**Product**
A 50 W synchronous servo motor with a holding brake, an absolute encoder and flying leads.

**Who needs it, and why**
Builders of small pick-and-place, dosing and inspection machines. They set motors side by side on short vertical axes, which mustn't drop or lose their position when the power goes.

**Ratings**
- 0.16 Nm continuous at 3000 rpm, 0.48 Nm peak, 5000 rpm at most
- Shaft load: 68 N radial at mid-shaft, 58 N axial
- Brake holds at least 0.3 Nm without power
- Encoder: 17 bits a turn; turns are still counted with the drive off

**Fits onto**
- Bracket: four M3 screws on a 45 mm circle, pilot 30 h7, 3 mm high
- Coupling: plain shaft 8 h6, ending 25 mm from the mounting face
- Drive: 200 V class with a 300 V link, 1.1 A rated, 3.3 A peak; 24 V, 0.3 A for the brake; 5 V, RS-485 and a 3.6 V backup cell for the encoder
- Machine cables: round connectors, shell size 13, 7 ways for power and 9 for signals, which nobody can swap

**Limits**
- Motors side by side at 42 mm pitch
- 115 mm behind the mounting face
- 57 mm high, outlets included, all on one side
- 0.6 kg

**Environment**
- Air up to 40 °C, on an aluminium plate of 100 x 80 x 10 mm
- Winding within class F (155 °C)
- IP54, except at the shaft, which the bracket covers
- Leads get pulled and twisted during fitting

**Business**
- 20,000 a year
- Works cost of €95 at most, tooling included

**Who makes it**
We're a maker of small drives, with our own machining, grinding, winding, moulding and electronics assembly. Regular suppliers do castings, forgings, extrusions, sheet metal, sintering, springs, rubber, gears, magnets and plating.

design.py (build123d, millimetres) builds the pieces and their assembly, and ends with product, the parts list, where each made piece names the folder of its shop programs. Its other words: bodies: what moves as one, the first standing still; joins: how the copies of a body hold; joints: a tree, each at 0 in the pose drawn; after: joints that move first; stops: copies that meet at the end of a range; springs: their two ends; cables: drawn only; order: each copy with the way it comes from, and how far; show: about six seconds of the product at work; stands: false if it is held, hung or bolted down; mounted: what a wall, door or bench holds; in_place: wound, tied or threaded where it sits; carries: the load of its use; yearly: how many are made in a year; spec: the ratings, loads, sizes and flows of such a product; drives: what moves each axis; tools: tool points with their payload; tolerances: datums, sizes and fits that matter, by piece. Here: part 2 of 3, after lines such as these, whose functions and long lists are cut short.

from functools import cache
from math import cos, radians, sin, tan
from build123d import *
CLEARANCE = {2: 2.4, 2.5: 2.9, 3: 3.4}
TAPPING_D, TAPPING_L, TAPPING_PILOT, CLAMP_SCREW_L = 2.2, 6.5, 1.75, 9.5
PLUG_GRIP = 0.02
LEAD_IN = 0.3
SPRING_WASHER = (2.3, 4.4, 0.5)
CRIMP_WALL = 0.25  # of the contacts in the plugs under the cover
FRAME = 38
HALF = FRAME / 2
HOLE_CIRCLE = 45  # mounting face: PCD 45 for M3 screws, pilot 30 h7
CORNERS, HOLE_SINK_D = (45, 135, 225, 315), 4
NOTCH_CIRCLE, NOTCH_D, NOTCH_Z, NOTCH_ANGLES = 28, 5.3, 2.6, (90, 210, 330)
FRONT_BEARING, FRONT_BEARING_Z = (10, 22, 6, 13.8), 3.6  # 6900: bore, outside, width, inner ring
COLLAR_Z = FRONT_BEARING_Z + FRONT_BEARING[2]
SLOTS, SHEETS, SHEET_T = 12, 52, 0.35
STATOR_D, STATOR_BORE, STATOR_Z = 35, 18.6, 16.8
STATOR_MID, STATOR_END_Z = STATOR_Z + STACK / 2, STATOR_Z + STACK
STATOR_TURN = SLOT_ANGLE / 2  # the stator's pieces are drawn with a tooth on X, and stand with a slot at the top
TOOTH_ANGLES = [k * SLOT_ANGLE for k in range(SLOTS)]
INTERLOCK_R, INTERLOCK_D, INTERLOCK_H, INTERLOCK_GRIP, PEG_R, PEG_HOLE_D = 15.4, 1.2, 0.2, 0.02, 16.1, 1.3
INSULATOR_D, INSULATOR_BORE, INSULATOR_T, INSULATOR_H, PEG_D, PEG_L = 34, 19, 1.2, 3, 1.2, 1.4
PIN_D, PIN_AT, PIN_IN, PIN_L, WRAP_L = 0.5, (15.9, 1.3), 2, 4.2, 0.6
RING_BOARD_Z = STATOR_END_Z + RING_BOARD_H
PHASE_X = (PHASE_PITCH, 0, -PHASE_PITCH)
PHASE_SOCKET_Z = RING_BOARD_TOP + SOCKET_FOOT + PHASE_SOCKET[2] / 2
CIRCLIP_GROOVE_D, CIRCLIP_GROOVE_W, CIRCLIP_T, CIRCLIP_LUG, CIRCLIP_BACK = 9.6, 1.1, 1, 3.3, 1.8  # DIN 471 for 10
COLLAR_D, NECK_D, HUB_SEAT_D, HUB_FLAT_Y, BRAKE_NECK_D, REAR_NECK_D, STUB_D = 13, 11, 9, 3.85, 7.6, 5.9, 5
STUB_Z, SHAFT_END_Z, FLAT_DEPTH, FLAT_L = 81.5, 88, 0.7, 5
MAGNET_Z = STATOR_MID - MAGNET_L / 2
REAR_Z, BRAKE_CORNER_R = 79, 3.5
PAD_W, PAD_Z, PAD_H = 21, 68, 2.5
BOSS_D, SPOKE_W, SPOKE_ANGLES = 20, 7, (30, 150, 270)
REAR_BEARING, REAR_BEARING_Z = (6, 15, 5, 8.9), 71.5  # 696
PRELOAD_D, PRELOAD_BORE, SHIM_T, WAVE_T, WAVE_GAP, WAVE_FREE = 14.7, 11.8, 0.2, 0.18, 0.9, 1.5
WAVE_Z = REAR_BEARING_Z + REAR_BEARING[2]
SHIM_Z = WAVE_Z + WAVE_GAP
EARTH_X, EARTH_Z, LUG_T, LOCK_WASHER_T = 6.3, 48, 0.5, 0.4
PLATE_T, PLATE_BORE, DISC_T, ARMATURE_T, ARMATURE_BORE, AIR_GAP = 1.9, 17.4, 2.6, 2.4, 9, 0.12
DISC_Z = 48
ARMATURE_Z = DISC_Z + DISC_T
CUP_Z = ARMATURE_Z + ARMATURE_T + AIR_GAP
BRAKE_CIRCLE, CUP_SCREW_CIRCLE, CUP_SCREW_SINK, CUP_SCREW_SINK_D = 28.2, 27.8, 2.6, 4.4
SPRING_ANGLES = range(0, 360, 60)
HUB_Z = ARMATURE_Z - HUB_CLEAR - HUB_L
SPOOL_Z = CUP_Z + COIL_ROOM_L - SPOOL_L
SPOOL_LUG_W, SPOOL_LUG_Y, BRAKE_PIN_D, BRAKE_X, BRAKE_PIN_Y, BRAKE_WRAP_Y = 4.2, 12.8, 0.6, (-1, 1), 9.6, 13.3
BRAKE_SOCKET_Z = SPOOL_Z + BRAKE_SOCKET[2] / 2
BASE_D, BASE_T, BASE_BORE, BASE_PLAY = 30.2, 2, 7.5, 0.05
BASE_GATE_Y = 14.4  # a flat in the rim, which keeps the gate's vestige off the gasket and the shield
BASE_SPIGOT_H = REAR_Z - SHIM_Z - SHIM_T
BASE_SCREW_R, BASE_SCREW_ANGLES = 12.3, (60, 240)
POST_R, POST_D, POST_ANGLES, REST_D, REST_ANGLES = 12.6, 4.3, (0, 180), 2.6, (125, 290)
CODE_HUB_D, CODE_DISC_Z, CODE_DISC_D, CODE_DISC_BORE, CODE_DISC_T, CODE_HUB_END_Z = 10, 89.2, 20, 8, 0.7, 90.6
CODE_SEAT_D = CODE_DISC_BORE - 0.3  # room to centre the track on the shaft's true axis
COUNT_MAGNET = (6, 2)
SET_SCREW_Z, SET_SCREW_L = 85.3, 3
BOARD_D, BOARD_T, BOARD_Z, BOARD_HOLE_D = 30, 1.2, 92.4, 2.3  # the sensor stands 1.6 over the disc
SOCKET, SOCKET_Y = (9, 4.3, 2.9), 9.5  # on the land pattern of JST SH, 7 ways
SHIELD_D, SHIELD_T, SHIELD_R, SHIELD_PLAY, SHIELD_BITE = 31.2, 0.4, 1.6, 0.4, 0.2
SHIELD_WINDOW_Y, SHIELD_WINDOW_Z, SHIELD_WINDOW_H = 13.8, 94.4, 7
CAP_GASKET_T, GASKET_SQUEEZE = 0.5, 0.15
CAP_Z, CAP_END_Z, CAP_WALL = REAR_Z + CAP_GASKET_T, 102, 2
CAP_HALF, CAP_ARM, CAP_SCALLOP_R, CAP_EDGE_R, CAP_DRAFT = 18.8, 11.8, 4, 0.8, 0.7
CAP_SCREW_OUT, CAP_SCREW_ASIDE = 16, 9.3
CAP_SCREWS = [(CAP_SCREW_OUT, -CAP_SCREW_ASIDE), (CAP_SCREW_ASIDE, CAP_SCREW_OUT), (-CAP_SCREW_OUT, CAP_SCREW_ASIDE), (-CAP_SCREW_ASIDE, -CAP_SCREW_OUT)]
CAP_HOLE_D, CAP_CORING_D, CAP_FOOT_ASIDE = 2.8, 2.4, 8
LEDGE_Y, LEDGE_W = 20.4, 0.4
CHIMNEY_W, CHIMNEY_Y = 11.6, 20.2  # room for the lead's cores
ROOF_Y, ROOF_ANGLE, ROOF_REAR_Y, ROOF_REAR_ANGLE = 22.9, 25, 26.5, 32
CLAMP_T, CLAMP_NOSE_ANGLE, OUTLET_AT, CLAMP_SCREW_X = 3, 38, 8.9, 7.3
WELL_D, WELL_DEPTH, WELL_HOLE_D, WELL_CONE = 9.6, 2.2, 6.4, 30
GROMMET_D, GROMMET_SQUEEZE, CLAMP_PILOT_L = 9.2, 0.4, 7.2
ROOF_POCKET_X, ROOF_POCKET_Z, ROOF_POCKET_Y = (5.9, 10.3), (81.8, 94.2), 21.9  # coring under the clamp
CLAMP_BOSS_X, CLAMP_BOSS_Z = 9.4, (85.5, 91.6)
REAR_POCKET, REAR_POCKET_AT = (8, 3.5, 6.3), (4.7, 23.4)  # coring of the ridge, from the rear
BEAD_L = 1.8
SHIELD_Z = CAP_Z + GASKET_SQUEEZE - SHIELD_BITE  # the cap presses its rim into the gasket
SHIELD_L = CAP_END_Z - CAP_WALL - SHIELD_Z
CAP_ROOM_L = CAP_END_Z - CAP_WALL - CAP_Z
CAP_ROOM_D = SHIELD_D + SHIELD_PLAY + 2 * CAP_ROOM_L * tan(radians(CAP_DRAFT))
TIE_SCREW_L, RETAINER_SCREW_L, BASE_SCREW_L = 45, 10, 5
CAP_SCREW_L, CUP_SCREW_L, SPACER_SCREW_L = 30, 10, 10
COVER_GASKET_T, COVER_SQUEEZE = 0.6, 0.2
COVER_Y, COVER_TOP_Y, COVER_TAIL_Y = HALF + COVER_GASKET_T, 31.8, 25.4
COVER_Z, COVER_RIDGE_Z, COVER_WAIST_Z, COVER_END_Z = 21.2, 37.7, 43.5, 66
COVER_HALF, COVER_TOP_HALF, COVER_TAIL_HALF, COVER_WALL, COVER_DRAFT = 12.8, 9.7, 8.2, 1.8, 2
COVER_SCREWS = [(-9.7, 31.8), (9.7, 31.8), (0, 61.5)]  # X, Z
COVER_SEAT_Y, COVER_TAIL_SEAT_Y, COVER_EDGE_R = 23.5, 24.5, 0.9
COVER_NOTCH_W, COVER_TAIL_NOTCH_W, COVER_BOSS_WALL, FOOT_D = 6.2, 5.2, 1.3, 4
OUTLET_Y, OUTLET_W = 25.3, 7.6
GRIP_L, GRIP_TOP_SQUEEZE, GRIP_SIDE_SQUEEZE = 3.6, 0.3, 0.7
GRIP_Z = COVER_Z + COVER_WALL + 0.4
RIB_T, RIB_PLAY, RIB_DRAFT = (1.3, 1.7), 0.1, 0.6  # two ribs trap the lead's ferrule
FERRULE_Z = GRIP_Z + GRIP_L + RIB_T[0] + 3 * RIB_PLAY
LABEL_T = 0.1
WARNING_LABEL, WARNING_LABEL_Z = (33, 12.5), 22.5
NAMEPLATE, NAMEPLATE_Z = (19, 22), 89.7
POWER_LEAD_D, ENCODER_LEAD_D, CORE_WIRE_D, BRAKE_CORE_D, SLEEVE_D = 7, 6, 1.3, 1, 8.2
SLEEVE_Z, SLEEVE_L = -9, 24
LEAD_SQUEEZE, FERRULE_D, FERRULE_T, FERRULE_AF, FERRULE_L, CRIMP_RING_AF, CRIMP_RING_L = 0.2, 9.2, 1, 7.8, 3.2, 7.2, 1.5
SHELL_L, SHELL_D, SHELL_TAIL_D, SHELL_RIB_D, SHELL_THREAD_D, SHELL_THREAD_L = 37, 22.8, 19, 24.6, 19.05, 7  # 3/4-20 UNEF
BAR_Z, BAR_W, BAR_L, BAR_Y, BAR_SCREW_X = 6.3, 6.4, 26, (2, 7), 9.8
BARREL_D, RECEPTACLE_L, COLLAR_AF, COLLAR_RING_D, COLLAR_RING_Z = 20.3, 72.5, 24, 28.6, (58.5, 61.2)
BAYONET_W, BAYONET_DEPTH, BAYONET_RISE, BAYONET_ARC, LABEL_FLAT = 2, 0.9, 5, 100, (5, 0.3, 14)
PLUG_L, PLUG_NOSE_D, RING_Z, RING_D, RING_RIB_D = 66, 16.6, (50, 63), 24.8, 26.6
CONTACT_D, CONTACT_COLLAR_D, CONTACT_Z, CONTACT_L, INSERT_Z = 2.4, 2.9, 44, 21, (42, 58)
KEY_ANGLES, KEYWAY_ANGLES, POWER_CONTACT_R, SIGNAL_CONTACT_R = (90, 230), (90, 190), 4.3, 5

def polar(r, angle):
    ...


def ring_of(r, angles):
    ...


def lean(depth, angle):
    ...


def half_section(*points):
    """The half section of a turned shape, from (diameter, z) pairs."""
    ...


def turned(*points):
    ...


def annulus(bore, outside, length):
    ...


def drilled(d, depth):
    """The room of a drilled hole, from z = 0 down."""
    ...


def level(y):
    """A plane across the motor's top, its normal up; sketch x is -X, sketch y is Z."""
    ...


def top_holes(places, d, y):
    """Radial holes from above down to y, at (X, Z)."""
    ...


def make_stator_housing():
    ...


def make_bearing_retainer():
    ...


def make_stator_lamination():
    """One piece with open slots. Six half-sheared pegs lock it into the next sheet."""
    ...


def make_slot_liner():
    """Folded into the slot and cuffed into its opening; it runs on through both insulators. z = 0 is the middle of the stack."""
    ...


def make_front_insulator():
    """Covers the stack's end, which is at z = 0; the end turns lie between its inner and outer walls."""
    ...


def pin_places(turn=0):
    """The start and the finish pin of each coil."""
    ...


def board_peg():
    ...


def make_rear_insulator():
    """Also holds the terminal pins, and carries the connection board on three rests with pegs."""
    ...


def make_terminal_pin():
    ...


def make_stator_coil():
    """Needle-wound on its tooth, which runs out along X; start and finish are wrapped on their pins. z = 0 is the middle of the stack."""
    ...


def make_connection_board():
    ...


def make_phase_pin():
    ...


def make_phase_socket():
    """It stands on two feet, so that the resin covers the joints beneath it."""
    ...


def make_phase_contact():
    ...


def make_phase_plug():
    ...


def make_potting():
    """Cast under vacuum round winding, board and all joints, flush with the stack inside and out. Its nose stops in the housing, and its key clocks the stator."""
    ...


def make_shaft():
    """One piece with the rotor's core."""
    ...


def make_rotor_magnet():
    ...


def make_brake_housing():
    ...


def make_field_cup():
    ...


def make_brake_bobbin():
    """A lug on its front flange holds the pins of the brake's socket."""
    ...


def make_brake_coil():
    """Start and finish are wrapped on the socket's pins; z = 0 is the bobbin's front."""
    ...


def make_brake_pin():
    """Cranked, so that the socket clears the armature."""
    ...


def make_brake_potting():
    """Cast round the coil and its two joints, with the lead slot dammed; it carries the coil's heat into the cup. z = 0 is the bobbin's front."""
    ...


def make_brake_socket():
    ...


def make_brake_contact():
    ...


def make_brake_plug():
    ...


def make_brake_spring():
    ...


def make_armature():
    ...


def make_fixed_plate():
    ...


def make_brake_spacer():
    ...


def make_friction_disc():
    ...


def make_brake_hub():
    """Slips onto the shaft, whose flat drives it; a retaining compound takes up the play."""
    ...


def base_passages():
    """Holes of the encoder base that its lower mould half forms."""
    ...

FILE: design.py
def make_encoder_base():
    """Its spigot is centred by the rear bearing's own bore, and backs the wave washer; two pegs place the board."""
    top, spigot = BOARD_Z - REAR_Z, REAR_BEARING[1] - BASE_PLAY
    with BuildPart() as base:
        revolve(half_section(
            (0, -BASE_SPIGOT_H), (spigot - 2 * LEAD_IN, -BASE_SPIGOT_H), (spigot, LEAD_IN - BASE_SPIGOT_H), (spigot, 0),
            (BASE_D, 0), (BASE_D, BASE_T - LEAD_IN), (BASE_D - 2 * LEAD_IN, BASE_T), (0, BASE_T)), Axis.Z)
        split(bisect_by=level(BASE_GATE_Y), keep=Keep.BOTTOM)
        with BuildSketch(Plane.XY.offset(BASE_T)):  # posts under the board
            with Locations(ring_of(POST_R, POST_ANGLES)):
                Circle(POST_D / 2 + 0.1)
            with Locations(ring_of(POST_R, REST_ANGLES)):
                Circle(REST_D / 2 + 0.1)
        extrude(amount=top - BASE_T, taper=0.6)
        with Locations([(x, y, top) for x, y in ring_of(POST_R, REST_ANGLES)]):
            add(board_peg())
        add(base_passages(), mode=Mode.SUBTRACT)
        with Locations([(x, y, top) for x, y in ring_of(POST_R, POST_ANGLES)]):
            Hole(TAPPING_PILOT / 2, TAPPING_L)
    return base.part


CODE_HUB_L, CODE_SEAT = CODE_HUB_END_Z - STUB_Z, CODE_DISC_Z - STUB_Z
CODE_HUB_OUTSIDE = [(CODE_SEAT_D - 0.4, CODE_HUB_L), (CODE_SEAT_D, CODE_HUB_L - 0.2), (CODE_SEAT_D, CODE_SEAT), (CODE_HUB_D, CODE_SEAT), (CODE_HUB_D, 0)]
CODE_HUB_INSIDE = [(COUNT_MAGNET[0] + 0.05, CODE_HUB_L), (COUNT_MAGNET[0] + 0.05, CODE_HUB_L - COUNT_MAGNET[1]), (STUB_D, CODE_HUB_L - COUNT_MAGNET[1]), (STUB_D, 0.2), (STUB_D + 0.4, 0)]


def make_encoder_hub():
    with BuildPart() as hub:
        revolve(half_section(*CODE_HUB_OUTSIDE[::-1], *CODE_HUB_INSIDE), Axis.Z)
        add(top_holes([(0, SET_SCREW_Z - STUB_Z)], 2.5, 0), mode=Mode.SUBTRACT)
    return hub.part


def make_code_disc():
    return annulus(CODE_DISC_BORE, CODE_DISC_D, CODE_DISC_T)


def make_turn_count_magnet():
    with BuildPart() as magnet:
        Cylinder(COUNT_MAGNET[0] / 2, COUNT_MAGNET[1], align=(Align.CENTER, Align.CENTER, Align.MIN))
        chamfer(magnet.edges().filter_by(GeomType.CIRCLE), 0.2)
    return magnet.part


def make_encoder_board():
    with BuildPart() as board:
        with BuildSketch():
            Circle(BOARD_D / 2)
            with Locations(ring_of(POST_R, POST_ANGLES)):
                Circle(BOARD_HOLE_D / 2, mode=Mode.SUBTRACT)
            with Locations(ring_of(POST_R, REST_ANGLES)):
                Circle(PEG_HOLE_D / 2, mode=Mode.SUBTRACT)
        extrude(amount=BOARD_T)
    return board.part


def board_plug(grow):
    w, depth, h = SOCKET
    with BuildPart() as plug:
        with Locations((0, depth / 2, h / 2)):
            Box(w - 1.4 + grow, depth - 1.3, h - 1.1 + grow, align=(Align.CENTER, Align.MAX, Align.CENTER))
            Box(w, 2, h - 0.2, align=(Align.CENTER, Align.MIN, Align.CENTER))
    return plug.part


def make_board_plug():
    return board_plug(PLUG_GRIP)


def make_board_socket():
    with BuildPart() as socket:
        Box(*SOCKET, align=(Align.CENTER, Align.CENTER, Align.MIN))
        add(board_plug(0), mode=Mode.SUBTRACT)
    return socket.part


def shield_cup(d, length, r):
    with BuildPart() as cup:
        Cylinder(d / 2, length, align=(Align.CENTER, Align.CENTER, Align.MIN))
        fillet(cup.edges().group_by(Axis.Z)[-1], r)
    return cup.part


def make_shield():
    with BuildPart() as shield:
        add(shield_cup(SHIELD_D, SHIELD_L, SHIELD_R + SHIELD_T))
        add(shield_cup(SHIELD_D - 2 * SHIELD_T, SHIELD_L - SHIELD_T, SHIELD_R), mode=Mode.SUBTRACT)
        with BuildSketch(Plane.YZ):  # the lead's cores pass through this window, which is notched from the side
            with Locations((SHIELD_WINDOW_Y, SHIELD_WINDOW_Z - SHIELD_Z)):
                RectangleRounded(SHIELD_WINDOW_H, SHIELD_WINDOW_H, 0.5, align=(Align.MIN, Align.CENTER))
        extrude(amount=HALF, both=True, mode=Mode.SUBTRACT)
    return shield.part


# ================================================================ encoder cap
ROOF = Plane((0, ROOF_Y, CAP_Z), x_dir=(-1, 0, 0), z_dir=(0, *polar(1, -ROOF_ANGLE)))  # its y runs up the slope
ROOF_REAR = Plane((0, ROOF_REAR_Y, CAP_END_Z), x_dir=(-1, 0, 0), z_dir=(0, *polar(1, ROOF_REAR_ANGLE)))
RIDGE_ANGLE = ROOF_ANGLE + ROOF_REAR_ANGLE
ROOF_L = (ROOF_REAR.origin - ROOF.origin).dot(ROOF_REAR.z_dir) / sin(radians(RIDGE_ANGLE))


def cap_outline(top):
    """A cross, whose scallops clear the heads of the tie screws; its upper arm rises to top."""
    with BuildSketch() as outline:
        Rectangle(2 * CAP_HALF, 2 * CAP_ARM)
        with Locations((0, -CAP_HALF)):
            Rectangle(2 * CAP_ARM, CAP_HALF + top, align=(Align.CENTER, Align.MIN))
        corners = outline.vertices().group_by(SortBy.DISTANCE)
        fillet([v for group in corners[1:] for v in group], CAP_EDGE_R)
        fillet([v for v in outline.vertices() if abs(abs(v.X) - CAP_ARM) + abs(abs(v.Y) - CAP_ARM) < 0.01], CAP_SCALLOP_R)
    return outline.sketch


def cap_feet_outline(grow=0):
    """A foot outside each screw, which limits the gasket's squeeze."""
    with BuildSketch() as outline:
        with PolarLocations(0, len(CAP_SCREWS)):
            with Locations((CAP_SCREW_OUT - grow, grow - CAP_FOOT_ASIDE)):
                Rectangle(CAP_HALF - CAP_SCREW_OUT + 2 * grow, CAP_ARM - CAP_FOOT_ASIDE + 2 * grow, align=(Align.MIN, Align.MAX))
    return outline.sketch


def cap_feet():
    with BuildPart() as feet:
        with BuildSketch(Plane.XY.offset(REAR_Z)):
            add(cap_outline(FRAME))
            add(cap_feet_outline(), mode=Mode.INTERSECT)
        extrude(amount=CAP_GASKET_T)
    return feet.part


def cap_hole_halves(end_z):
    """The screw holes are cored from both ends, and are narrowest in the middle."""
    middle = (REAR_Z + CAP_END_Z) / 2
    with BuildPart() as holes:
        with Locations(CAP_SCREWS):
            add(turned((0, end_z), (CAP_HOLE_D + 2 * lean(abs(end_z - middle), 0.55), end_z), (CAP_HOLE_D, middle), (0, middle)))
    return holes.part


def cap_skin():
    with BuildPart() as skin:
        with BuildSketch(Plane.XY.offset(CAP_Z)):
            add(cap_outline(FRAME))
            ledge = [(HALF, FRAME + 1), (HALF, LEDGE_Y - LEDGE_W), (CAP_ARM, LEDGE_Y - LEDGE_W), (CAP_ARM - LEDGE_W, LEDGE_Y + LEDGE_W), (CAP_ARM - LEDGE_W, FRAME - 2)]
            Polygon(*[(-x, y) for x, y in ledge], *ledge[::-1], align=None, mode=Mode.SUBTRACT)  # the upper arm steps in under the roof
        extrude(amount=CAP_END_Z - CAP_Z)
        draft([face for group in skin.faces().group_by(Axis.Z)[1:-1] for face in group], Plane.XY.offset(CAP_Z), CAP_DRAFT)
        fillet(skin.edges().group_by(Axis.Z)[-1], 0.4)
        split(bisect_by=ROOF, keep=Keep.BOTTOM)
        split(bisect_by=ROOF_REAR, keep=Keep.BOTTOM)
        with BuildSketch(Plane.XY.offset(CAP_END_Z)):
            with Locations([(side * REAR_POCKET_AT[0], REAR_POCKET_AT[1]) for side in (-1, 1)]):
                RectangleRounded(*REAR_POCKET[:2], 0.8)
        extrude(amount=-REAR_POCKET[2], taper=1, mode=Mode.SUBTRACT)
        add(cap_hole_halves(CAP_END_Z), mode=Mode.SUBTRACT)
    return skin.part


def cap_room():
    """What the mould's core forms: the encoder's room, the screw holes and the coring between them."""
    with BuildPart() as room:
        revolve(half_section((0, CAP_Z), (CAP_ROOM_D, CAP_Z), (SHIELD_D + SHIELD_PLAY, CAP_Z + CAP_ROOM_L), (0, CAP_Z + CAP_ROOM_L)), Axis.Z)
        fillet(room.edges().group_by(Axis.Z)[-1], 1)
        with BuildSketch(Plane.XY.offset(CAP_Z)):
            RectangleRounded(CHIMNEY_W, CHIMNEY_Y, 1.5, align=(Align.CENTER, Align.MIN))
        extrude(amount=CAP_ROOM_L, taper=CAP_DRAFT)
        add(cap_hole_halves(REAR_Z))
        with Locations([(x, -y) for x, y in CAP_SCREWS]):
            add(turned((0, CAP_Z), (CAP_CORING_D + 0.3, CAP_Z), (CAP_CORING_D - 0.1, CAP_END_Z - 3), (0, CAP_END_Z - 3)))
    return room.part


def well_depth(d):
    """How far under the roof the well's conical seat has this diameter."""
    return WELL_DEPTH + lean((WELL_D - d) / 2, WELL_CONE)


def roof_pockets():
    """What the mould's slide forms: the grommet's well, and a pocket round each screw's boss."""
    slant = cos(radians(ROOF_ANGLE))
    seat, hole = (ROOF.from_local_coords((0, OUTLET_AT, -well_depth(d))) for d in (WELL_D, WELL_HOLE_D))
    with BuildPart() as mouth:  # the well's rear wall is upright, so that the slide can leave
        with BuildSketch(level(seat.Y - WELL_D / 2)):
            with Locations((0, seat.Z)):
                Ellipse(WELL_D / 2 - 0.1, slant * WELL_D / 2 + 0.1)
        extrude(amount=HALF, taper=-CAP_DRAFT)
        split(bisect_by=ROOF.offset(-WELL_DEPTH))
    with BuildPart() as pockets:
        with BuildSketch(level(ROOF_POCKET_Y)) as plan:
            with Locations((ROOF_POCKET_X[0], ROOF_POCKET_Z[0])):
                Rectangle(ROOF_POCKET_X[1] - ROOF_POCKET_X[0], ROOF_POCKET_Z[1] - ROOF_POCKET_Z[0], align=Align.MIN)
            with Locations((CLAMP_BOSS_X, CLAMP_BOSS_Z[0])):
                Rectangle(CLAMP_BOSS_X, CLAMP_BOSS_Z[1] - CLAMP_BOSS_Z[0], align=(Align.MAX, Align.MIN), mode=Mode.SUBTRACT)
            fillet(plan.vertices(), 0.7)
            mirror(about=Plane.YZ)
        extrude(amount=HALF, taper=-CAP_DRAFT)
        with Locations(ROOF * Pos(0, OUTLET_AT)):
            add(turned((0, CLAMP_T), (WELL_D + 0.2, CLAMP_T), (WELL_D, -WELL_DEPTH), (WELL_HOLE_D - 1, -well_depth(WELL_HOLE_D - 1)), (0, -well_depth(WELL_HOLE_D - 1))))
        add(mouth.part)
        with BuildSketch(level(CHIMNEY_Y - 1)):
            with Locations((0, hole.Z)):
                Ellipse(WELL_HOLE_D / 2 - 0.05, slant * WELL_HOLE_D / 2 - 0.05)
        extrude(amount=hole.Y + WELL_DEPTH - CHIMNEY_Y + 1, taper=-CAP_DRAFT)
    return pockets.part


@cache
def make_encoder_cap():
    with BuildPart() as cap:
        add([cap_skin(), cap_feet()])
        add(cap_room(), mode=Mode.SUBTRACT)
        add(roof_pockets(), mode=Mode.SUBTRACT)
        with Locations(ROOF):
            with Locations([(side * CLAMP_SCREW_X, OUTLET_AT) for side in (-1, 1)]):
                add(drilled(TAPPING_PILOT, CLAMP_PILOT_L), mode=Mode.SUBTRACT)
    return cap.part


def hexagon(across_flats):
    """Its flats face along X."""
    with BuildSketch() as outline:
        RegularPolygon(across_flats / 2, 6, major_radius=False, rotation=30)
    return outline.sketch


def clamp_pocket():
    """Holds the lead's ferrule against a pull and a twist."""
    with BuildPart() as room:
        extrude(Pos(0, OUTLET_AT) * hexagon(CRIMP_RING_AF + 0.25), CRIMP_RING_L, taper=1)
    return room.part


def clamp_holes():
    with BuildPart() as holes:
        add(clamp_pocket())
        with Locations((0, OUTLET_AT)):
            add(turned((0, CRIMP_RING_L), (ENCODER_LEAD_D + 0.4, CRIMP_RING_L), (ENCODER_LEAD_D + 0.6, CLAMP_T - 0.6), (ENCODER_LEAD_D + 1.8, CLAMP_T), (0, CLAMP_T)))
        with Locations([(side * CLAMP_SCREW_X, OUTLET_AT) for side in (-1, 1)]):
            Cylinder(CLEARANCE[2] / 2, CLAMP_T, align=(Align.CENTER, Align.CENTER, Align.MIN))
    return holes.part


def make_cable_clamp():
    """Lies on the roof, its sides and rear flush with the cap's."""
    front = CAP_ARM - LEDGE_W
    rear = front - lean(ROOF_L * cos(radians(ROOF_ANGLE)), CAP_DRAFT)
    with BuildPart() as clamp:
        with BuildSketch():
            Polygon((-front, 0), (front, 0), (rear, ROOF_L), (-rear, ROOF_L), align=None)
        extrude(amount=CLAMP_T, taper=4)
        split(bisect_by=Plane((0, 0, 0), z_dir=(0, *polar(1, 180 - CLAMP_NOSE_ANGLE))), keep=Keep.BOTTOM)
        split(bisect_by=Plane((0, ROOF_L, 0), z_dir=(0, *polar(1, 90 - RIDGE_ANGLE))), keep=Keep.BOTTOM)
        fillet([e for e in clamp.edges() if e.center().Z > 0.1], 0.5)
        add(clamp_holes(), mode=Mode.SUBTRACT)
    return clamp.part


def make_grommet():
    """z = 0 is the roof; the well's cone wedges its nose onto the lead."""
    tip_d, bore = WELL_HOLE_D + 0.2, ENCODER_LEAD_D - 2 * LEAD_SQUEEZE
    with BuildPart() as grommet:
        revolve(half_section(
            (bore, GROMMET_SQUEEZE), (GROMMET_D, GROMMET_SQUEEZE), (GROMMET_D, -well_depth(GROMMET_D)), (tip_d, -well_depth(tip_d)), (bore, -well_depth(tip_d))), Axis.Z)
    return grommet.part


def make_cap_gasket():
    """Flat under the cap, with a bead that laps over the housing's pad; z = 0 is the housing's rear face."""
    pad_top = HALF + PAD_H
    with BuildPart() as bead:
        with BuildSketch():
            with Locations((0, HALF)):
                Rectangle(2 * CAP_ARM, ROOF_Y - HALF, align=(Align.CENTER, Align.MIN))
            fillet(vertices().group_by(Axis.Y)[-1], CAP_EDGE_R)
        extrude(amount=-BEAD_L, taper=20)
        with BuildSketch(level(HALF)):
            Rectangle(PAD_W + 2 * lean(PAD_H, 3), 4 * BEAD_L)
        extrude(amount=pad_top - HALF, taper=3, mode=Mode.SUBTRACT)
    with BuildPart() as gasket:
        with BuildSketch():
            add(cap_outline(ROOF_Y))
            Circle(BASE_D / 2 + 0.05, mode=Mode.SUBTRACT)
            add(cap_feet_outline(0.15), mode=Mode.SUBTRACT)
            with Locations(CAP_SCREWS):
                Circle(CAP_HOLE_D / 2, mode=Mode.SUBTRACT)
        extrude(amount=CAP_GASKET_T + GASKET_SQUEEZE)
        add(bead.part)
    return gasket.part


# ================================================================ power outlet cover
def cover_wedge(inset=0):
    """The cover's faceted body, or the room that lies inset inside it."""
    front, rear = lean(COVER_TOP_Y - COVER_Y, COVER_DRAFT), lean(COVER_TAIL_Y - COVER_Y, COVER_DRAFT)
    nose, nose_top = Vector(COVER_HALF, COVER_Y, COVER_Z), Vector(COVER_TOP_HALF, COVER_TOP_Y, COVER_Z + front)
    waist, ridge = Vector(COVER_HALF, COVER_Y, COVER_WAIST_Z), Vector(COVER_TOP_HALF, COVER_TOP_Y, COVER_RIDGE_Z)
    tail, tail_top = Vector(COVER_TAIL_HALF, COVER_Y, COVER_END_Z), Vector(COVER_TAIL_HALF - rear, COVER_TAIL_Y, COVER_END_Z - rear)
    across = lambda p: Vector(-p.X, p.Y, p.Z)
    sides = [(nose, waist, ridge), (waist, tail_top, ridge), (waist, tail, tail_top)]
    facets = [(nose, nose_top, across(nose)), (nose_top, ridge, across(ridge)), (ridge, tail_top, across(ridge)), (tail, tail_top, across(tail)), *sides, *[tuple(map(across, f)) for f in sides]]
    middle = Vector(0, COVER_SEAT_Y, COVER_RIDGE_Z)
    with BuildPart() as wedge:
        with Locations((0, COVER_Y, COVER_WAIST_Z)):
            Box(FRAME, HALF, 2 * FRAME, align=(Align.CENTER, Align.MIN, Align.CENTER))
        for a, b, c in facets:
            normal = (b - a).cross(c - a).normalized()
            normal = normal if normal.dot(a - middle) > 0 else -normal
            split(bisect_by=Plane(a - normal * inset, z_dir=normal), keep=Keep.BOTTOM)
    return wedge.part


def screw_notches(y, tail_y, grow=0):
    """The three recesses round the cover's screws, each open to the outside; grown, they are their bosses."""
    with BuildPart() as notches:
        for x, z in COVER_SCREWS:
            floor, outward, width = (y, (-2 * x, z), COVER_NOTCH_W) if x else (tail_y, (0, z + 10), COVER_TAIL_NOTCH_W)
            with BuildSketch(level(floor)):
                SlotCenterPoint(outward, (-x, z), width + 2 * grow)
            extrude(amount=COVER_TOP_Y - floor + 1, taper=-1)
    return notches.part


def lead_arch(width):
    """A slot for the lead, open downward."""
    with BuildSketch() as arch:
        with BuildLine():
            foot = width / 2 + lean(OUTLET_Y - COVER_Y, 3)
            Polyline((-width / 2, OUTLET_Y), (-foot, COVER_Y), (foot, COVER_Y), (width / 2, OUTLET_Y))
            ThreePointArc((width / 2, OUTLET_Y), (0, OUTLET_Y + width / 2), (-width / 2, OUTLET_Y))
        make_face()
    return arch.sketch


def cover_ribs():
    """The ferrule's flange lies between them: the front rib takes a pull on the lead, the rear one a push and, by the flats of its slot, a twist."""
    middles = (FERRULE_Z - RIB_PLAY - RIB_T[0] / 2, FERRULE_Z + FERRULE_T + RIB_PLAY + RIB_T[1] / 2)
    flat = FERRULE_AF / 2 + RIB_PLAY
    shoulder = OUTLET_Y + lean(flat, 30)
    side = [(flat + lean(shoulder - COVER_Y, RIB_DRAFT), COVER_Y), (flat, shoulder)]
    with BuildPart() as ribs:
        with BuildSketch(level(COVER_TOP_Y)):
            for z, t in zip(middles, RIB_T):
                with Locations((0, z)):
                    Rectangle(FRAME, t + 2 * lean(COVER_TOP_Y - OUTLET_Y, RIB_DRAFT))
        extrude(amount=COVER_Y - COVER_TOP_Y, taper=RIB_DRAFT)
        extrude(Pos(0, 0, middles[0]) * lead_arch(POWER_LEAD_D + 2 * RIB_PLAY), RIB_T[0] / 2 + 0.3, both=True, mode=Mode.SUBTRACT)
        with BuildSketch(Plane.XY.offset(middles[1])):
            Polygon(*side, (0, shoulder + lean(flat, 30)), *[(-x, y) for x, y in side[::-1]], align=None)
        extrude(amount=RIB_T[1] / 2 + 0.3, both=True, mode=Mode.SUBTRACT)
    return ribs.part


def cover_room():
    """What the mould's core forms: the inside and the lead's slot."""
    with BuildPart() as room:
        add(cover_wedge(COVER_WALL))
        add(screw_notches(COVER_Y, COVER_Y, COVER_BOSS_WALL), mode=Mode.SUBTRACT)
        add(cover_ribs(), mode=Mode.SUBTRACT)
        extrude(Pos(0, 0, COVER_Z - 1) * lead_arch(OUTLET_W), COVER_WALL + 2, dir=(0, 0, 1))
    return room.part


def cover_body():
    with BuildPart() as body:
        add(cover_wedge())
        fillet([e for e in body.edges() if e.center().Y > COVER_Y + 0.1], COVER_EDGE_R)
        add(screw_notches(COVER_SEAT_Y, COVER_TAIL_SEAT_Y), mode=Mode.SUBTRACT)
    return body.part


def cover_holes():
    return top_holes(COVER_SCREWS, CLEARANCE[2], HALF)


@cache
def make_power_cover():
    with BuildPart() as cover:
        add(cover_body())
        add(cover_room(), mode=Mode.SUBTRACT)
        with BuildSketch(level(COVER_Y)):  # feet, which limit the gasket's squeeze
            with Locations([(-x, z) for x, z in COVER_SCREWS]):
                Circle(FOOT_D / 2)
        extrude(amount=-COVER_GASKET_T)
        add(cover_holes(), mode=Mode.SUBTRACT)
    return cover.part


def cover_plan(grow):
    """The cover's outline on the housings, drawn on a level plane."""
    side = [(COVER_HALF, COVER_Z), (COVER_HALF, COVER_WAIST_Z), (COVER_TAIL_HALF, COVER_END_Z)]
    with BuildSketch() as plan:
        Polygon(*side, *[(-x, z) for x, z in side[::-1]], align=None)
        offset(amount=grow)
    return plan.sketch


def make_cover_gasket():
    """A flat frame, with a block that fills the cover's front from wall to wall; the cover's leaning sides wedge it onto the lead."""
    slope, top = (COVER_HALF - COVER_TOP_HALF) / (COVER_TOP_Y - COVER_Y), COVER_TOP_Y - COVER_WALL + GRIP_TOP_SQUEEZE
    block = [(COVER_HALF - COVER_WALL + GRIP_SIDE_SQUEEZE - slope * (y - COVER_Y), y) for y in (HALF, top)]
    with BuildPart() as gasket:
        with BuildSketch(level(HALF)) as frame:
            add(cover_plan(0.3))
            with BuildSketch(mode=Mode.SUBTRACT):
                add(cover_plan(-COVER_WALL - 0.2))
                with Locations((0, GRIP_Z + GRIP_L)):
                    Rectangle(FRAME, HALF, align=(Align.CENTER, Align.MAX), mode=Mode.SUBTRACT)
                with Locations([(-x, z) for x, z in COVER_SCREWS]):
                    Circle(FOOT_D / 2 + 1.6, mode=Mode.SUBTRACT)
            with Locations([(-x, z) for x, z in COVER_SCREWS]):
                Circle(FOOT_D / 2 + 0.1, mode=Mode.SUBTRACT)
        extrude(amount=COVER_GASKET_T + COVER_SQUEEZE)
        with BuildSketch(Plane.XY.offset(GRIP_Z)):
            Polygon(*block, *[(-x, y) for x, y in block[::-1]], align=None)
        extrude(amount=GRIP_L)
        with BuildSketch(level(HALF)):
            with Locations((0, COVER_Z + 0.3)):
                Rectangle(OUTLET_W + 0.3, GRIP_Z - COVER_Z, align=(Align.CENTER, Align.MIN))
        extrude(amount=OUTLET_Y - POWER_LEAD_D / 2 - 0.2 - HALF)
        with BuildSketch(Plane.XY.offset(GRIP_Z)):
            with Locations((0, OUTLET_Y)):
                Circle(POWER_LEAD_D / 2 - LEAD_SQUEEZE)
        extrude(amount=GRIP_L, mode=Mode.SUBTRACT)
    return gasket.part


def make_earth_lug():
    with BuildPart() as lug:
        with BuildSketch():
            Circle(2.6)
            Rectangle(2.4, 6.5, align=(Align.CENTER, Align.MAX))
            Circle(1.35, mode=Mode.SUBTRACT)
        extrude(amount=LUG_T)
        with BuildSketch(Plane.XZ.offset(3.2)):
            with Locations((0, 1.25)):
                Circle(1.2)
                Circle(0.7, mode=Mode.SUBTRACT)
        extrude(amount=3.3)
    return lug.part


def make_lock_washer():
    return annulus(2.7, 5.5, LOCK_WASHER_T)


def make_spring_washer():
    """Pressed flat."""
    with BuildPart() as washer:
        add(annulus(*SPRING_WASHER))
        Box(SPRING_WASHER[1], 0.3, 2, align=(Align.MIN, Align.CENTER, Align.CENTER), mode=Mode.SUBTRACT)
    return washer.part


def make_power_ferrule():
    """Crimped on the jacket to a hexagon."""
    with BuildPart() as ferrule:
        Cylinder(FERRULE_D / 2, FERRULE_T, align=(Align.CENTER, Align.CENTER, Align.MIN))
        extrude(hexagon(FERRULE_AF), FERRULE_L)
        Hole(POWER_LEAD_D / 2)
    return ferrule.part


def make_encoder_ferrule():
    """Crimped on the jacket to a hexagon."""
    with BuildPart() as ferrule:
        extrude(hexagon(CRIMP_RING_AF), CRIMP_RING_L)
        Hole(ENCODER_LEAD_D / 2)
    return ferrule.part


def label(size):
    with BuildPart() as film:
        with BuildSketch():
            RectangleRounded(*size, 0.5)
        extrude(amount=LABEL_T)
    return film.part


def make_warning_label():
    return label(WARNING_LABEL)


def make_nameplate():
    return label(NAMEPLATE)


# ================================================================ connectors: Z runs from the lead to the mating end
def grip_ribs(count, d, start, end, width):
    with BuildPart() as ribs:
        with PolarLocations((d - width) / 2, count, 180 / count):
            with Locations((0, 0, start + width / 2)):
                Cylinder(width / 2, end - start - width / 2, align=(Align.CENTER, Align.CENTER, Align.MIN))
                Sphere(width / 2)
    return ribs.part


def make_backshell():
    ring, cone = BAR_Z - BAR_W / 2 - 0.1, BAR_Z + BAR_W / 2 + 0.1
    with BuildPart() as shell:
        revolve(half_section(
            (15, 0), (SHELL_TAIL_D - 0.8, 0), (SHELL_TAIL_D, 0.4), (SHELL_TAIL_D, cone), (SHELL_D - 0.4, 26), (SHELL_D, SHELL_L - 1.5), (SHELL_RIB_D - 0.6, SHELL_L - 1.5),
            (SHELL_RIB_D - 0.6, SHELL_L), (SHELL_THREAD_D, SHELL_L), (SHELL_THREAD_D, SHELL_L - SHELL_THREAD_L - 1), (15, cone + 1)), Axis.Z)
        add(grip_ribs(8, SHELL_RIB_D, 24.5, SHELL_L - 1.5, 2.6))
        with Locations((0, 0, SHELL_L - 13)):
            add(turned((0, 0), (18, 0), (SHELL_THREAD_D, 5), (SHELL_THREAD_D, 13), (0, 13)), mode=Mode.SUBTRACT)
        with Locations((0, 0, BAR_Z)):
            Box(FRAME, HALF, cone - ring, align=(Align.CENTER, Align.MIN, Align.CENTER), mode=Mode.SUBTRACT)
        with BuildSketch(level(0)):  # saddle and ears
            with Locations((0, BAR_Z)):
                SlotOverall(BAR_L, BAR_W)
        extrude(amount=-7)
        with Locations((0, 0, BAR_Z)):
            Cylinder(SLEEVE_D / 2, BAR_W + 1, mode=Mode.SUBTRACT)
        add(top_holes([(side * BAR_SCREW_X, BAR_Z) for side in (-1, 1)], 2.3, -HALF), mode=Mode.SUBTRACT)
    return shell.part


def make_clamp_bar():
    low, high = BAR_Y
    with BuildPart() as bar:
        with BuildSketch(level(low)):
            with Locations((0, BAR_Z)):
                SlotOverall(BAR_L, BAR_W)
        extrude(amount=high - low - 2)
        with BuildSketch(level(low)):
            with Locations((0, BAR_Z)):
                RectangleRounded(13.4, BAR_W, 0.6)
        extrude(amount=high - low + 1.5)
        with BuildSketch(level(high + 1.5)):
            with Locations((0, BAR_Z)):
                Rectangle(11, 3.6)
        extrude(amount=-2, mode=Mode.SUBTRACT)
        with Locations((0, -0.2, BAR_Z)):
            Cylinder(SLEEVE_D / 2, BAR_W + 1, mode=Mode.SUBTRACT)
        add(top_holes([(side * BAR_SCREW_X, BAR_Z) for side in (-1, 1)], 3.1, 0), mode=Mode.SUBTRACT)
    return bar.part


POWER_CONTACTS, SIGNAL_CONTACTS = [*ring_of(POWER_CONTACT_R, range(0, 360, 60)), (0, 0)], [*ring_of(SIGNAL_CONTACT_R, range(0, 360, 45)), (0, 0)]

CONTACT_COLLAR = [(CONTACT_D, 6), (CONTACT_COLLAR_D, 6), (CONTACT_COLLAR_D, 7), (CONTACT_D, 8)]  # the insert's lances close behind it
BODY_TAIL = [(0, INSERT_Z[0]), (15, INSERT_Z[0]), (15, SHELL_L - SHELL_THREAD_L), (SHELL_THREAD_D, SHELL_L - SHELL_THREAD_L), (SHELL_THREAD_D, SHELL_L), (BARREL_D, SHELL_L)]


def contact_cavity():
    return turned((0, -4), (CONTACT_D, -4), *CONTACT_COLLAR, (CONTACT_D, CONTACT_L + 2), (0, CONTACT_L + 2))


def bayonet_groove():
    """Runs in from the barrel's mouth, for a lug of the mating plug's ring."""
    low = RECEPTACLE_L + BAYONET_W / 2 - BAYONET_RISE
    with BuildPart() as groove:
        with BuildLine() as path:
            Helix(BAYONET_RISE * 360 / BAYONET_ARC, BAYONET_RISE + 0.2, BARREL_D / 2, center=(0, 0, low))
        with BuildSketch(Plane.XZ):
            with Locations((BARREL_D / 2, low)):
                Rectangle(2 * BAYONET_DEPTH, BAYONET_W)
        sweep(path=path.line, is_frenet=True)
    return groove.part


def make_receptacle():
    start, end = COLLAR_RING_Z
    with BuildPart() as body:
        revolve(half_section(
            *BODY_TAIL, (BARREL_D, RECEPTACLE_L - 0.4), (BARREL_D - 0.8, RECEPTACLE_L), (PLUG_NOSE_D + 0.2, RECEPTACLE_L), (PLUG_NOSE_D + 0.2, INSERT_Z[1]), (0, INSERT_Z[1])), Axis.Z)
        with BuildSketch(Plane.XY.offset(start)):  # square collar with its corners turned off
            Circle(COLLAR_RING_D / 2)
            Rectangle(COLLAR_AF, COLLAR_AF, mode=Mode.INTERSECT)
            Circle(BARREL_D / 2 - 1, mode=Mode.SUBTRACT)
        extrude(amount=end - start)
        with PolarLocations(0, 3, 20):
            add(bayonet_groove(), mode=Mode.SUBTRACT)
        with Locations(Location((*polar(BARREL_D / 2 - LABEL_FLAT[1], 45), SHELL_L), (0, 0, -45))):
            Box(LABEL_FLAT[0], 1, LABEL_FLAT[2], align=(Align.CENTER, Align.MIN, Align.MIN), mode=Mode.SUBTRACT)
        with Locations([Location((*polar(PLUG_NOSE_D / 2, angle), INSERT_Z[1]), (0, 0, angle)) for angle in KEY_ANGLES]):
            Box(1.6, 1.8, 12, align=(Align.CENTER, Align.CENTER, Align.MIN))
        with Locations([(x, y, CONTACT_Z) for x, y in POWER_CONTACTS]):
            add(contact_cavity(), mode=Mode.SUBTRACT)
    return body.part


def make_plug():
    with BuildPart() as body:
        revolve(half_section(
            *BODY_TAIL, (BARREL_D, RING_Z[0] + 1.6), (BARREL_D + 1.4, RING_Z[0] + 1.6), (BARREL_D + 1.4, RING_Z[0] + 3), (PLUG_NOSE_D, RING_Z[0] + 3),
            (PLUG_NOSE_D, PLUG_L - 0.5), (PLUG_NOSE_D - 1, PLUG_L), (0, PLUG_L)), Axis.Z)
        with Locations([Location((*polar(PLUG_NOSE_D / 2, angle), PLUG_L), (0, 0, angle)) for angle in KEYWAY_ANGLES]):
            Box(1.8, 2, 12, align=(Align.CENTER, Align.CENTER, Align.MAX), mode=Mode.SUBTRACT)
        with Locations([(x, y, CONTACT_Z) for x, y in SIGNAL_CONTACTS]):
            add(contact_cavity(), mode=Mode.SUBTRACT)
    return body.part


def make_coupling_ring():
    start, end = RING_Z
    with BuildPart() as ring:
        revolve(half_section((BARREL_D + 0.1, start), (RING_D - 1, start), (RING_D, start + 0.5), (RING_D, end), (BARREL_D + 1.6, end), (BARREL_D + 1.6, start + 1.6), (BARREL_D + 0.1, start + 1.6)), Axis.Z)
        add(grip_ribs(12, RING_RIB_D, start + 0.6, end, 2.2))
    return ring.part


def make_power_sleeve():
    return annulus(POWER_LEAD_D, SLEEVE_D, SLEEVE_L)


def make_encoder_sleeve():
    return annulus(ENCODER_LEAD_D, SLEEVE_D, SLEEVE_L)


def make_pin_contact():
    return turned((0, 4), (1.4, 4), (1.4, 0), (CONTACT_D, 0), *CONTACT_COLLAR, (CONTACT_D, INSERT_Z[1] - CONTACT_Z), (1.6, INSERT_Z[1] - CONTACT_Z), (1.6, CONTACT_L - 0.6), (0.6, CONTACT_L), (0, CONTACT_L))


def make_socket_contact():
    return turned((0, 4), (1.4, 4), (1.4, 0), (CONTACT_D, 0), *CONTACT_COLLAR, (CONTACT_D, CONTACT_L), (1.6, CONTACT_L), (1.6, CONTACT_L - 8), (0, CONTACT_L - 8))


# ================================================================ standard parts
def cap_screw(d, length):
    """ISO 4762."""
    head, key = {2: (3.8, 1.5), 2.5: (4.5, 2), 3: (5.5, 2.5)}[d]
    with BuildPart() as screw:
        revolve(half_section((0, -length), (0.76 * d, -length), (d, 0.12 * d - length), (d, 0), (head, 0), (head, 0.9 * d), (0.91 * head, d), (0, d)), Axis.Z)
        with BuildSketch(Plane.XY.offset(d)):
            RegularPolygon(key / 2, 6, major_radius=False)
        extrude(amount=-0.55 * d, mode=Mode.SUBTRACT)
    return screw.part


def pan_screw(d, length, tapping=False):
    """ISO 7045, or a thread-forming screw with the same cross recess."""
    head, high = {2: (4, 1.6), 2.5: (5, 2.1), 2.2: (4.2, 1.8), 2.9: (5.5, 2.4)}[d]
    tip = (0.2 * d, 0.8 * d) if tapping else (0.76 * d, 0.12 * d)
    with BuildPart() as screw:
        revolve(half_section((0, -length), (tip[0], -length), (d, tip[1] - length), (d, 0), (head, 0), (head, high), (0, high)), Axis.Z)
        fillet(screw.edges().group_by(Axis.Z)[-1], 0.55 * high)
        for turn in (0, 90):
            with BuildSketch(Plane.XZ.rotated((0, 0, turn))):
                Polygon((-0.28 * head, high), (-0.08 * head, 0.4 * high), (0.08 * head, 0.4 * high), (0.28 * head, high), align=None)
            extrude(amount=0.06 * head, both=True, mode=Mode.SUBTRACT)
    return screw.part


def set_screw(d, length):
    """ISO 4026."""
    with BuildPart() as screw:
        revolve(half_section((0, -length), (0.6 * d, -length), (d, 0.2 * d - length), (d, 0), (0, 0)), Axis.Z)
        with BuildSketch():
            RegularPolygon(0.26 * d, 6, major_radius=False)
        extrude(amount=-length / 2, mode=Mode.SUBTRACT)
    return screw.part


def inner_ring(bearing):
    bore, _, width, split_d = bearing
    return turned((bore + 0.6, 0), (split_d, 0), (split_d, width), (bore + 0.6, width), (bore, width - 0.3), (bore, 0.3))


def outer_ring(bearing):
    _, outside, width, split_d = bearing
    shield, inside = outside - 2.6, split_d + 0.1
    return turned((inside, 0.3), (shield, 0.3), (shield, 0), (outside - 0.6, 0), (outside, 0.3), (outside, width - 0.3), (outside - 0.6, width), (shield, width), (shield, width - 0.3), (inside, width - 0.3))


def make_circlip():
    seat = CIRCLIP_GROOVE_D / 2
    with BuildPart() as clip:
        with BuildSketch():
            with Locations((0, -0.4)):
                Circle(seat + CIRCLIP_BACK - 0.4)
            with Locations(ring_of(seat + CIRCLIP_LUG / 2 + 0.05, (72, 108))):
                Circle(CIRCLIP_LUG / 2 - 0.05)
                Circle(0.75, mode=Mode.SUBTRACT)
            Circle(seat, mode=Mode.SUBTRACT)
            Rectangle(1, HALF, align=(Align.CENTER, Align.MIN), mode=Mode.SUBTRACT)
        extrude(amount=CIRCLIP_T)
    return clip.part


def make_shim():
    return annulus(PRELOAD_BORE, PRELOAD_D, SHIM_T)


def make_wave_washer():
    swing = (WAVE_GAP + 0.1 - WAVE_T) / 2
    rims = [Edge.make_spline([Vector(*polar(d / 2, a), swing * (1 + cos(radians(3 * a)))) for a in range(0, 360, 10)], periodic=True) for d in (PRELOAD_BORE, PRELOAD_D)]
    with BuildPart() as washer:
        add(Solid.extrude(Face.make_surface_from_curves(*rims), (0, 0, WAVE_T)))
    return washer.part


# ================================================================ places
MOTOR = Location(Plane((0, 0, HALF), x_dir=(0, 1, 0), z_dir=(1, 0, 0)))
RECEPTACLE = Location(Plane((-78, 48, COLLAR_AF / 2), x_dir=(1, 0, 0), z_dir=(0, -1, 0)))
PLUG = Location(Plane((-112, 66, RING_RIB_D / 2), x_dir=(1, 0, 0), z_dir=(0, -1, 0)))
ON_ROOF = MOTOR * Location(ROOF)


def at(z, place=(0, 0), turn=0):
    return MOTOR * Location((*place, z), (0, 0, turn))


def from_front(z, place):
    return at(z, place) * Rot(180, 0, 0)


def on_top(x, y, z, frame=MOTOR):
    return frame * Location(level(y)) * Pos(-x, z)


def on_side(x, z, draft=0):
    return MOTOR * Location(Plane((x, 0, z), x_dir=(sin(radians(draft)), 0, cos(radians(draft))), z_dir=(-cos(radians(draft)), 0, sin(radians(draft)))))


def spot(frame, x, y, z):
    return [round(v, 2) for v in (frame * Pos(x, y, z)).position]


if __name__ == "__main__":
    sheet, liner, terminal, coil, washer = make_stator_lamination(), make_slot_liner(), make_terminal_pin(), make_stator_coil(), make_spring_washer()
    spring, spacer, backshell, bar, pin, socket = make_brake_spring(), make_brake_spacer(), make_backshell(), make_clamp_bar(), make_pin_contact(), make_socket_contact()
    tie_screw, retainer_screw, base_screw = cap_screw(3, TIE_SCREW_L), cap_screw(2.5, RETAINER_SCREW_L), cap_screw(2, BASE_SCREW_L)
    spacer_screw, brake_screw, rear_screw = cap_screw(2, SPACER_SCREW_L), cap_screw(2, CUP_SCREW_L), cap_screw(2.5, CAP_SCREW_L)
    cover_screw, bar_screw = pan_screw(2, 8), pan_screw(2.9, 9.5, True)
    board_screw, clamp_screw = pan_screw(TAPPING_D, TAPPING_L, True), pan_screw(TAPPING_D, CLAMP_SCREW_L, True)
    assembly = Compound(children=[
        MOTOR * make_stator_housing(),  # Stator housing-1
        MOTOR * make_brake_housing(),  # Brake housing-1
        *[at(REAR_Z, p) * tie_screw for p in ring_of(HOLE_CIRCLE / 2, CORNERS)],  # Tie screw
        at(FRONT_BEARING_Z) * outer_ring(FRONT_BEARING),  # Front bearing outer ring-1
        at(FRONT_BEARING_Z) * inner_ring(FRONT_BEARING),  # Front bearing inner ring-1
        at(COLLAR_Z) * make_bearing_retainer(),  # Bearing retainer-1
        *[from_front(NOTCH_Z, p) * retainer_screw for p in ring_of(NOTCH_CIRCLE / 2, NOTCH_ANGLES)],  # Retainer screw
        *[at(STATOR_Z + k * SHEET_T, turn=STATOR_TURN) * sheet for k in range(SHEETS)],  # Stator lamination
        at(STATOR_Z, turn=STATOR_TURN) * Rot(180, 0, 0) * make_front_insulator(),  # Front insulator-1
        at(STATOR_END_Z, turn=STATOR_TURN) * make_rear_insulator(),  # Rear insulator-1
        *[at(STATOR_MID, turn=a) * liner for a in TOOTH_ANGLES],  # Slot liner
        *[at(STATOR_END_Z + INSULATOR_H - PIN_IN, p) * terminal for p in pin_places(STATOR_TURN)],  # Terminal pin
        *[at(STATOR_MID, turn=a + STATOR_TURN) * coil for a in TOOTH_ANGLES],  # Stator coil
        at(RING_BOARD_Z) * make_connection_board(),  # Connection board-1
        at(PHASE_SOCKET_Z, (0, HALF)) * make_phase_socket(),  # Phase socket-1
        at(PHASE_SOCKET_Z, (0, HALF)) * make_phase_plug(),  # Phase plug-1
        *[at(PHASE_SOCKET_Z, (x, HALF)) * make_phase_pin() for x in PHASE_X],  # Phase pin
        *[at(PHASE_SOCKET_Z, (x, HALF)) * make_phase_contact() for x in PHASE_X],  # Phase contact
        MOTOR * make_potting(),  # Potting-1
        MOTOR * make_shaft(),  # Shaft-1
        at(FRONT_BEARING_Z - CIRCLIP_T) * make_circlip(),  # Circlip-1
        at(MAGNET_Z) * make_rotor_magnet(),  # Rotor magnet-1
        at(HUB_Z) * make_brake_hub(),  # Brake hub-1
        at(DISC_Z) * make_friction_disc(),  # Friction disc-1
        at(DISC_Z - PLATE_T) * make_fixed_plate(),  # Fixed plate-1
        at(ARMATURE_Z) * make_armature(),  # Armature-1
        at(CUP_Z) * make_field_cup(),  # Field cup-1
        at(SPOOL_Z) * make_brake_bobbin(),  # Brake bobbin-1
        at(SPOOL_Z) * make_brake_coil(),  # Brake coil-1
        at(SPOOL_Z) * make_brake_potting(),  # Brake potting-1
        at(BRAKE_SOCKET_Z, (0, HALF)) * make_brake_socket(),  # Brake socket-1
        at(BRAKE_SOCKET_Z, (0, HALF)) * make_brake_plug(),  # Brake plug-1
        *[at(BRAKE_SOCKET_Z, (x, HALF)) * make_brake_pin() for x in BRAKE_X],  # Brake pin
        *[at(BRAKE_SOCKET_Z, (x, HALF)) * make_brake_contact() for x in BRAKE_X],  # Brake contact
        *[at(CUP_Z - AIR_GAP, p) * spring for p in ring_of(BRAKE_CIRCLE / 2, SPRING_ANGLES)],  # Brake spring
        *[at(DISC_Z, p) * spacer for p in ring_of(BRAKE_CIRCLE / 2, SPOKE_ANGLES)],  # Brake spacer
        *[from_front(DISC_Z - PLATE_T, p) * spacer_screw for p in ring_of(BRAKE_CIRCLE / 2, SPOKE_ANGLES)],  # Spacer screw
        *[at(REAR_Z - CUP_SCREW_SINK, p) * brake_screw for p in ring_of(CUP_SCREW_CIRCLE / 2, SPOKE_ANGLES)],  # Brake screw
        at(REAR_BEARING_Z) * outer_ring(REAR_BEARING),  # Rear bearing outer ring-1
        at(REAR_BEARING_Z) * inner_ring(REAR_BEARING),  # Rear bearing inner ring-1
        at(SHIM_Z) * make_shim(),  # Shim-1
        at(WAVE_Z) * make_wave_washer(),  # Wave washer-1
        at(REAR_Z) * make_encoder_base(),  # Encoder base-1
        *[at(REAR_Z + BASE_T, p) * base_screw for p in ring_of(BASE_SCREW_R, BASE_SCREW_ANGLES)],  # Base screw
        at(STUB_Z) * make_encoder_hub(),  # Encoder hub-1
        on_top(0, STUB_D / 2 - FLAT_DEPTH + SET_SCREW_L, SET_SCREW_Z) * set_screw(2.5, SET_SCREW_L),  # Hub set screw-1
        at(CODE_DISC_Z) * make_code_disc(),  # Code disc-1
        at(CODE_HUB_END_Z - COUNT_MAGNET[1]) * make_turn_count_magnet(),  # Turn-count magnet-1
        at(BOARD_Z) * make_encoder_board(),  # Encoder board-1
        *[at(BOARD_Z + BOARD_T, p) * board_screw for p in ring_of(POST_R, POST_ANGLES)],  # Board screw
        at(BOARD_Z + BOARD_T, (0, SOCKET_Y), 180) * make_board_socket(),  # Board socket-1
        at(BOARD_Z + BOARD_T, (0, SOCKET_Y), 180) * make_board_plug(),  # Board plug-1
        at(SHIELD_Z) * make_shield(),  # Shield-1
        at(REAR_Z) * make_cap_gasket(),  # Cap gasket-1
        MOTOR * make_encoder_cap(),  # Encoder cap-1
        *[at(CAP_END_Z, p) * rear_screw for p in CAP_SCREWS],  # Cap screw
        ON_ROOF * Pos(0, OUTLET_AT) * make_grommet(),  # Grommet-1
        ON_ROOF * Pos(0, OUTLET_AT) * make_encoder_ferrule(),  # Encoder ferrule-1
        ON_ROOF * make_cable_clamp(),  # Cable clamp-1
        *[ON_ROOF * Pos(side * CLAMP_SCREW_X, OUTLET_AT, CLAMP_T) * washer for side in (-1, 1)],  # Clamp washer
        *[ON_ROOF * Pos(side * CLAMP_SCREW_X, OUTLET_AT, CLAMP_T + SPRING_WASHER[2]) * clamp_screw for side in (-1, 1)],  # Clamp screw
        on_top(EARTH_X, HALF, EARTH_Z) * Rot(0, 0, 90) * make_earth_lug(),  # Earth lug-1
        on_top(EARTH_X, HALF + LUG_T, EARTH_Z) * make_lock_washer(),  # Lock washer-1
        on_top(EARTH_X, HALF + LUG_T + LOCK_WASHER_T, EARTH_Z) * pan_screw(2.5, 4),  # Earth screw-1
        MOTOR * make_cover_gasket(),  # Cover gasket-1
        at(FERRULE_Z, (0, OUTLET_Y)) * make_power_ferrule(),  # Power ferrule-1
        MOTOR * make_power_cover(),  # Power cover-1
        *[on_top(x, COVER_SEAT_Y if x else COVER_TAIL_SEAT_Y, z) * washer for x, z in COVER_SCREWS],  # Cover washer
        *[on_top(x, COVER_SEAT_Y + SPRING_WASHER[2], z) * cover_screw for x, z in COVER_SCREWS[:2]],  # Cover screw
        on_top(0, COVER_TAIL_SEAT_Y + SPRING_WASHER[2], COVER_SCREWS[2][1]) * pan_screw(2, 10),  # Cover tail screw-1
        on_side(-HALF, WARNING_LABEL_Z) * make_warning_label(),  # Warning label-1
        on_side(lean(NAMEPLATE_Z - CAP_Z, CAP_DRAFT) - CAP_HALF, NAMEPLATE_Z, CAP_DRAFT) * make_nameplate(),  # Nameplate-1
        RECEPTACLE * make_receptacle(),  # Power receptacle-1
        *[RECEPTACLE * Pos(*p, CONTACT_Z) * pin for p in POWER_CONTACTS[:6]],  # Power contact
        PLUG * make_plug(),  # Encoder plug-1
        PLUG * make_coupling_ring(),  # Coupling ring-1
        *[PLUG * Pos(*p, CONTACT_Z) * socket for p in SIGNAL_CONTACTS[:7]],  # Signal contact
        *[end * backshell for end in (RECEPTACLE, PLUG)],  # Backshell
        *[end * bar for end in (RECEPTACLE, PLUG)],  # Clamp bar
        *[on_top(side * BAR_SCREW_X, BAR_Y[1] - 2, BAR_Z, end) * bar_screw for end in (RECEPTACLE, PLUG) for side in (-1, 1)],  # Bar screw
        RECEPTACLE * Pos(0, 0, SLEEVE_Z) * make_power_sleeve(),  # Power sleeve-1
        PLUG * Pos(0, 0, SLEEVE_Z) * make_encoder_sleeve(),  # Encoder sleeve-1
    ])


# ================================================================ product
REAR, FRONT, UP = [1, 0, 0], [-1, 0, 0], [0, 0, 1]


def copies(name, count):
    return [f"{name}-{k + 1}" for k in range(count)]


def way(frame, x, y, z):
    return [round(v, 3) for v in ((frame * Pos(x, y, z)).position - frame.position).normalized()]


def cable(d, finish, *stations):
    """Stations are (frame, point, direction)."""
    return {"d": d, "finish": finish, "through": [["frame", spot(frame, *point), way(frame, *direction)] for frame, point, direction in stations]}


def free_run(*points):
    """Stations of a lead in the open; the first and last point only give directions."""
    return [(Location(), b, (Vector(c) - Vector(b)).normalized() + (Vector(b) - Vector(a)).normalized()) for a, b, c in zip(points, points[1:], points[2:])]


def put(names, direction=None, travel=None):
    names = [names] if isinstance(names, str) else names
    return {"put": names, "from": direction, "travel": travel} if direction else {"put": names}


def into_plug(x, z, size, head, pin_d):
    """Stations of a core through a plug's head to its contact."""
    return [(MOTOR, (x, HALF + head / 2, z - before), (0, 0, 1)) for before in (size[2] / 2, pin_d / 2 + CRIMP_WALL)]


def service_loop(aside):
    """Stations of one signal core from the plug to the shield's window: 45 mm, laid in a loop over the board."""
    low, high = BOARD_Z + BOARD_T + SOCKET[2] / 2, BOARD_Z + BOARD_T + SOCKET[2] + 0.9
    run = [(0, SOCKET_Y - SOCKET[1] / 2 - 2, low, 270), (0, -3, high - 0.4, 270), (5, -8, high, 0), (10, -3, high, 90), (8.5, 0.5, high, 135), (1.5, 7.5, high, 135), (0, 11, high, 90)]
    return [(MOTOR, Vector(x, y, z) + Vector(polar(aside, heading + 90)), (*polar(1, heading), 0)) for x, y, z, heading in run]


def made(folder, material, finish):
    return {"folder": folder, "material": material, "finish": finish}


def bought(name, material, finish, **more):
    return {"bought": name, "material": material, "finish": finish, **more}


def screw(name, finish="blackened steel"):
    return {"bought": name, "finish": finish}


def thickness_held(r, thickness, band):
    """A ring's thickness, from its underside; r lies on both faces."""
    return {"datums": [[r, 0, 0]], "features": [{"at": [r, 0, round(thickness, 3)], "place": band}]}


def shell_thread(male):
    return [{"male": male, "d": SHELL_THREAD_D, "pitch": 1.27, "from": [0, 0, SHELL_L], "to": [0, 0, SHELL_L - SHELL_THREAD_L]}]


def connector_steps(name, body, backshell, bar, screws, sleeve, frame):
    back, up = way(frame, 0, 0, -1), way(frame, 0, 1, 0)
    return [{"group": name, "steps": [put(body), put(backshell, back, 12), put(sleeve, back, 20), put(bar, up, 10), put(screws, up, 12)]}, put("@" + name, UP, 40)]


STACKED, LINERS, COILS, PINS = copies("Stator lamination", SHEETS), copies("Slot liner", SLOTS), copies("Stator coil", SLOTS), copies("Terminal pin", 2 * SLOTS)
SPRINGS, INSULATORS = copies("Brake spring", len(SPRING_ANGLES)), ["Front insulator-1", "Rear insulator-1"]
RESIN = "mineral-filled epoxy potting resin, class F, 1 W/m K"
POWER_CONNECTOR = "round free-hanging receptacle, shell 13, 7 ways, keying A, 600 V 13 A, with crimp pins"
ENCODER_CONNECTOR = "round plug, shell 13, 9 ways, keying B, with coupling ring and crimp sockets"
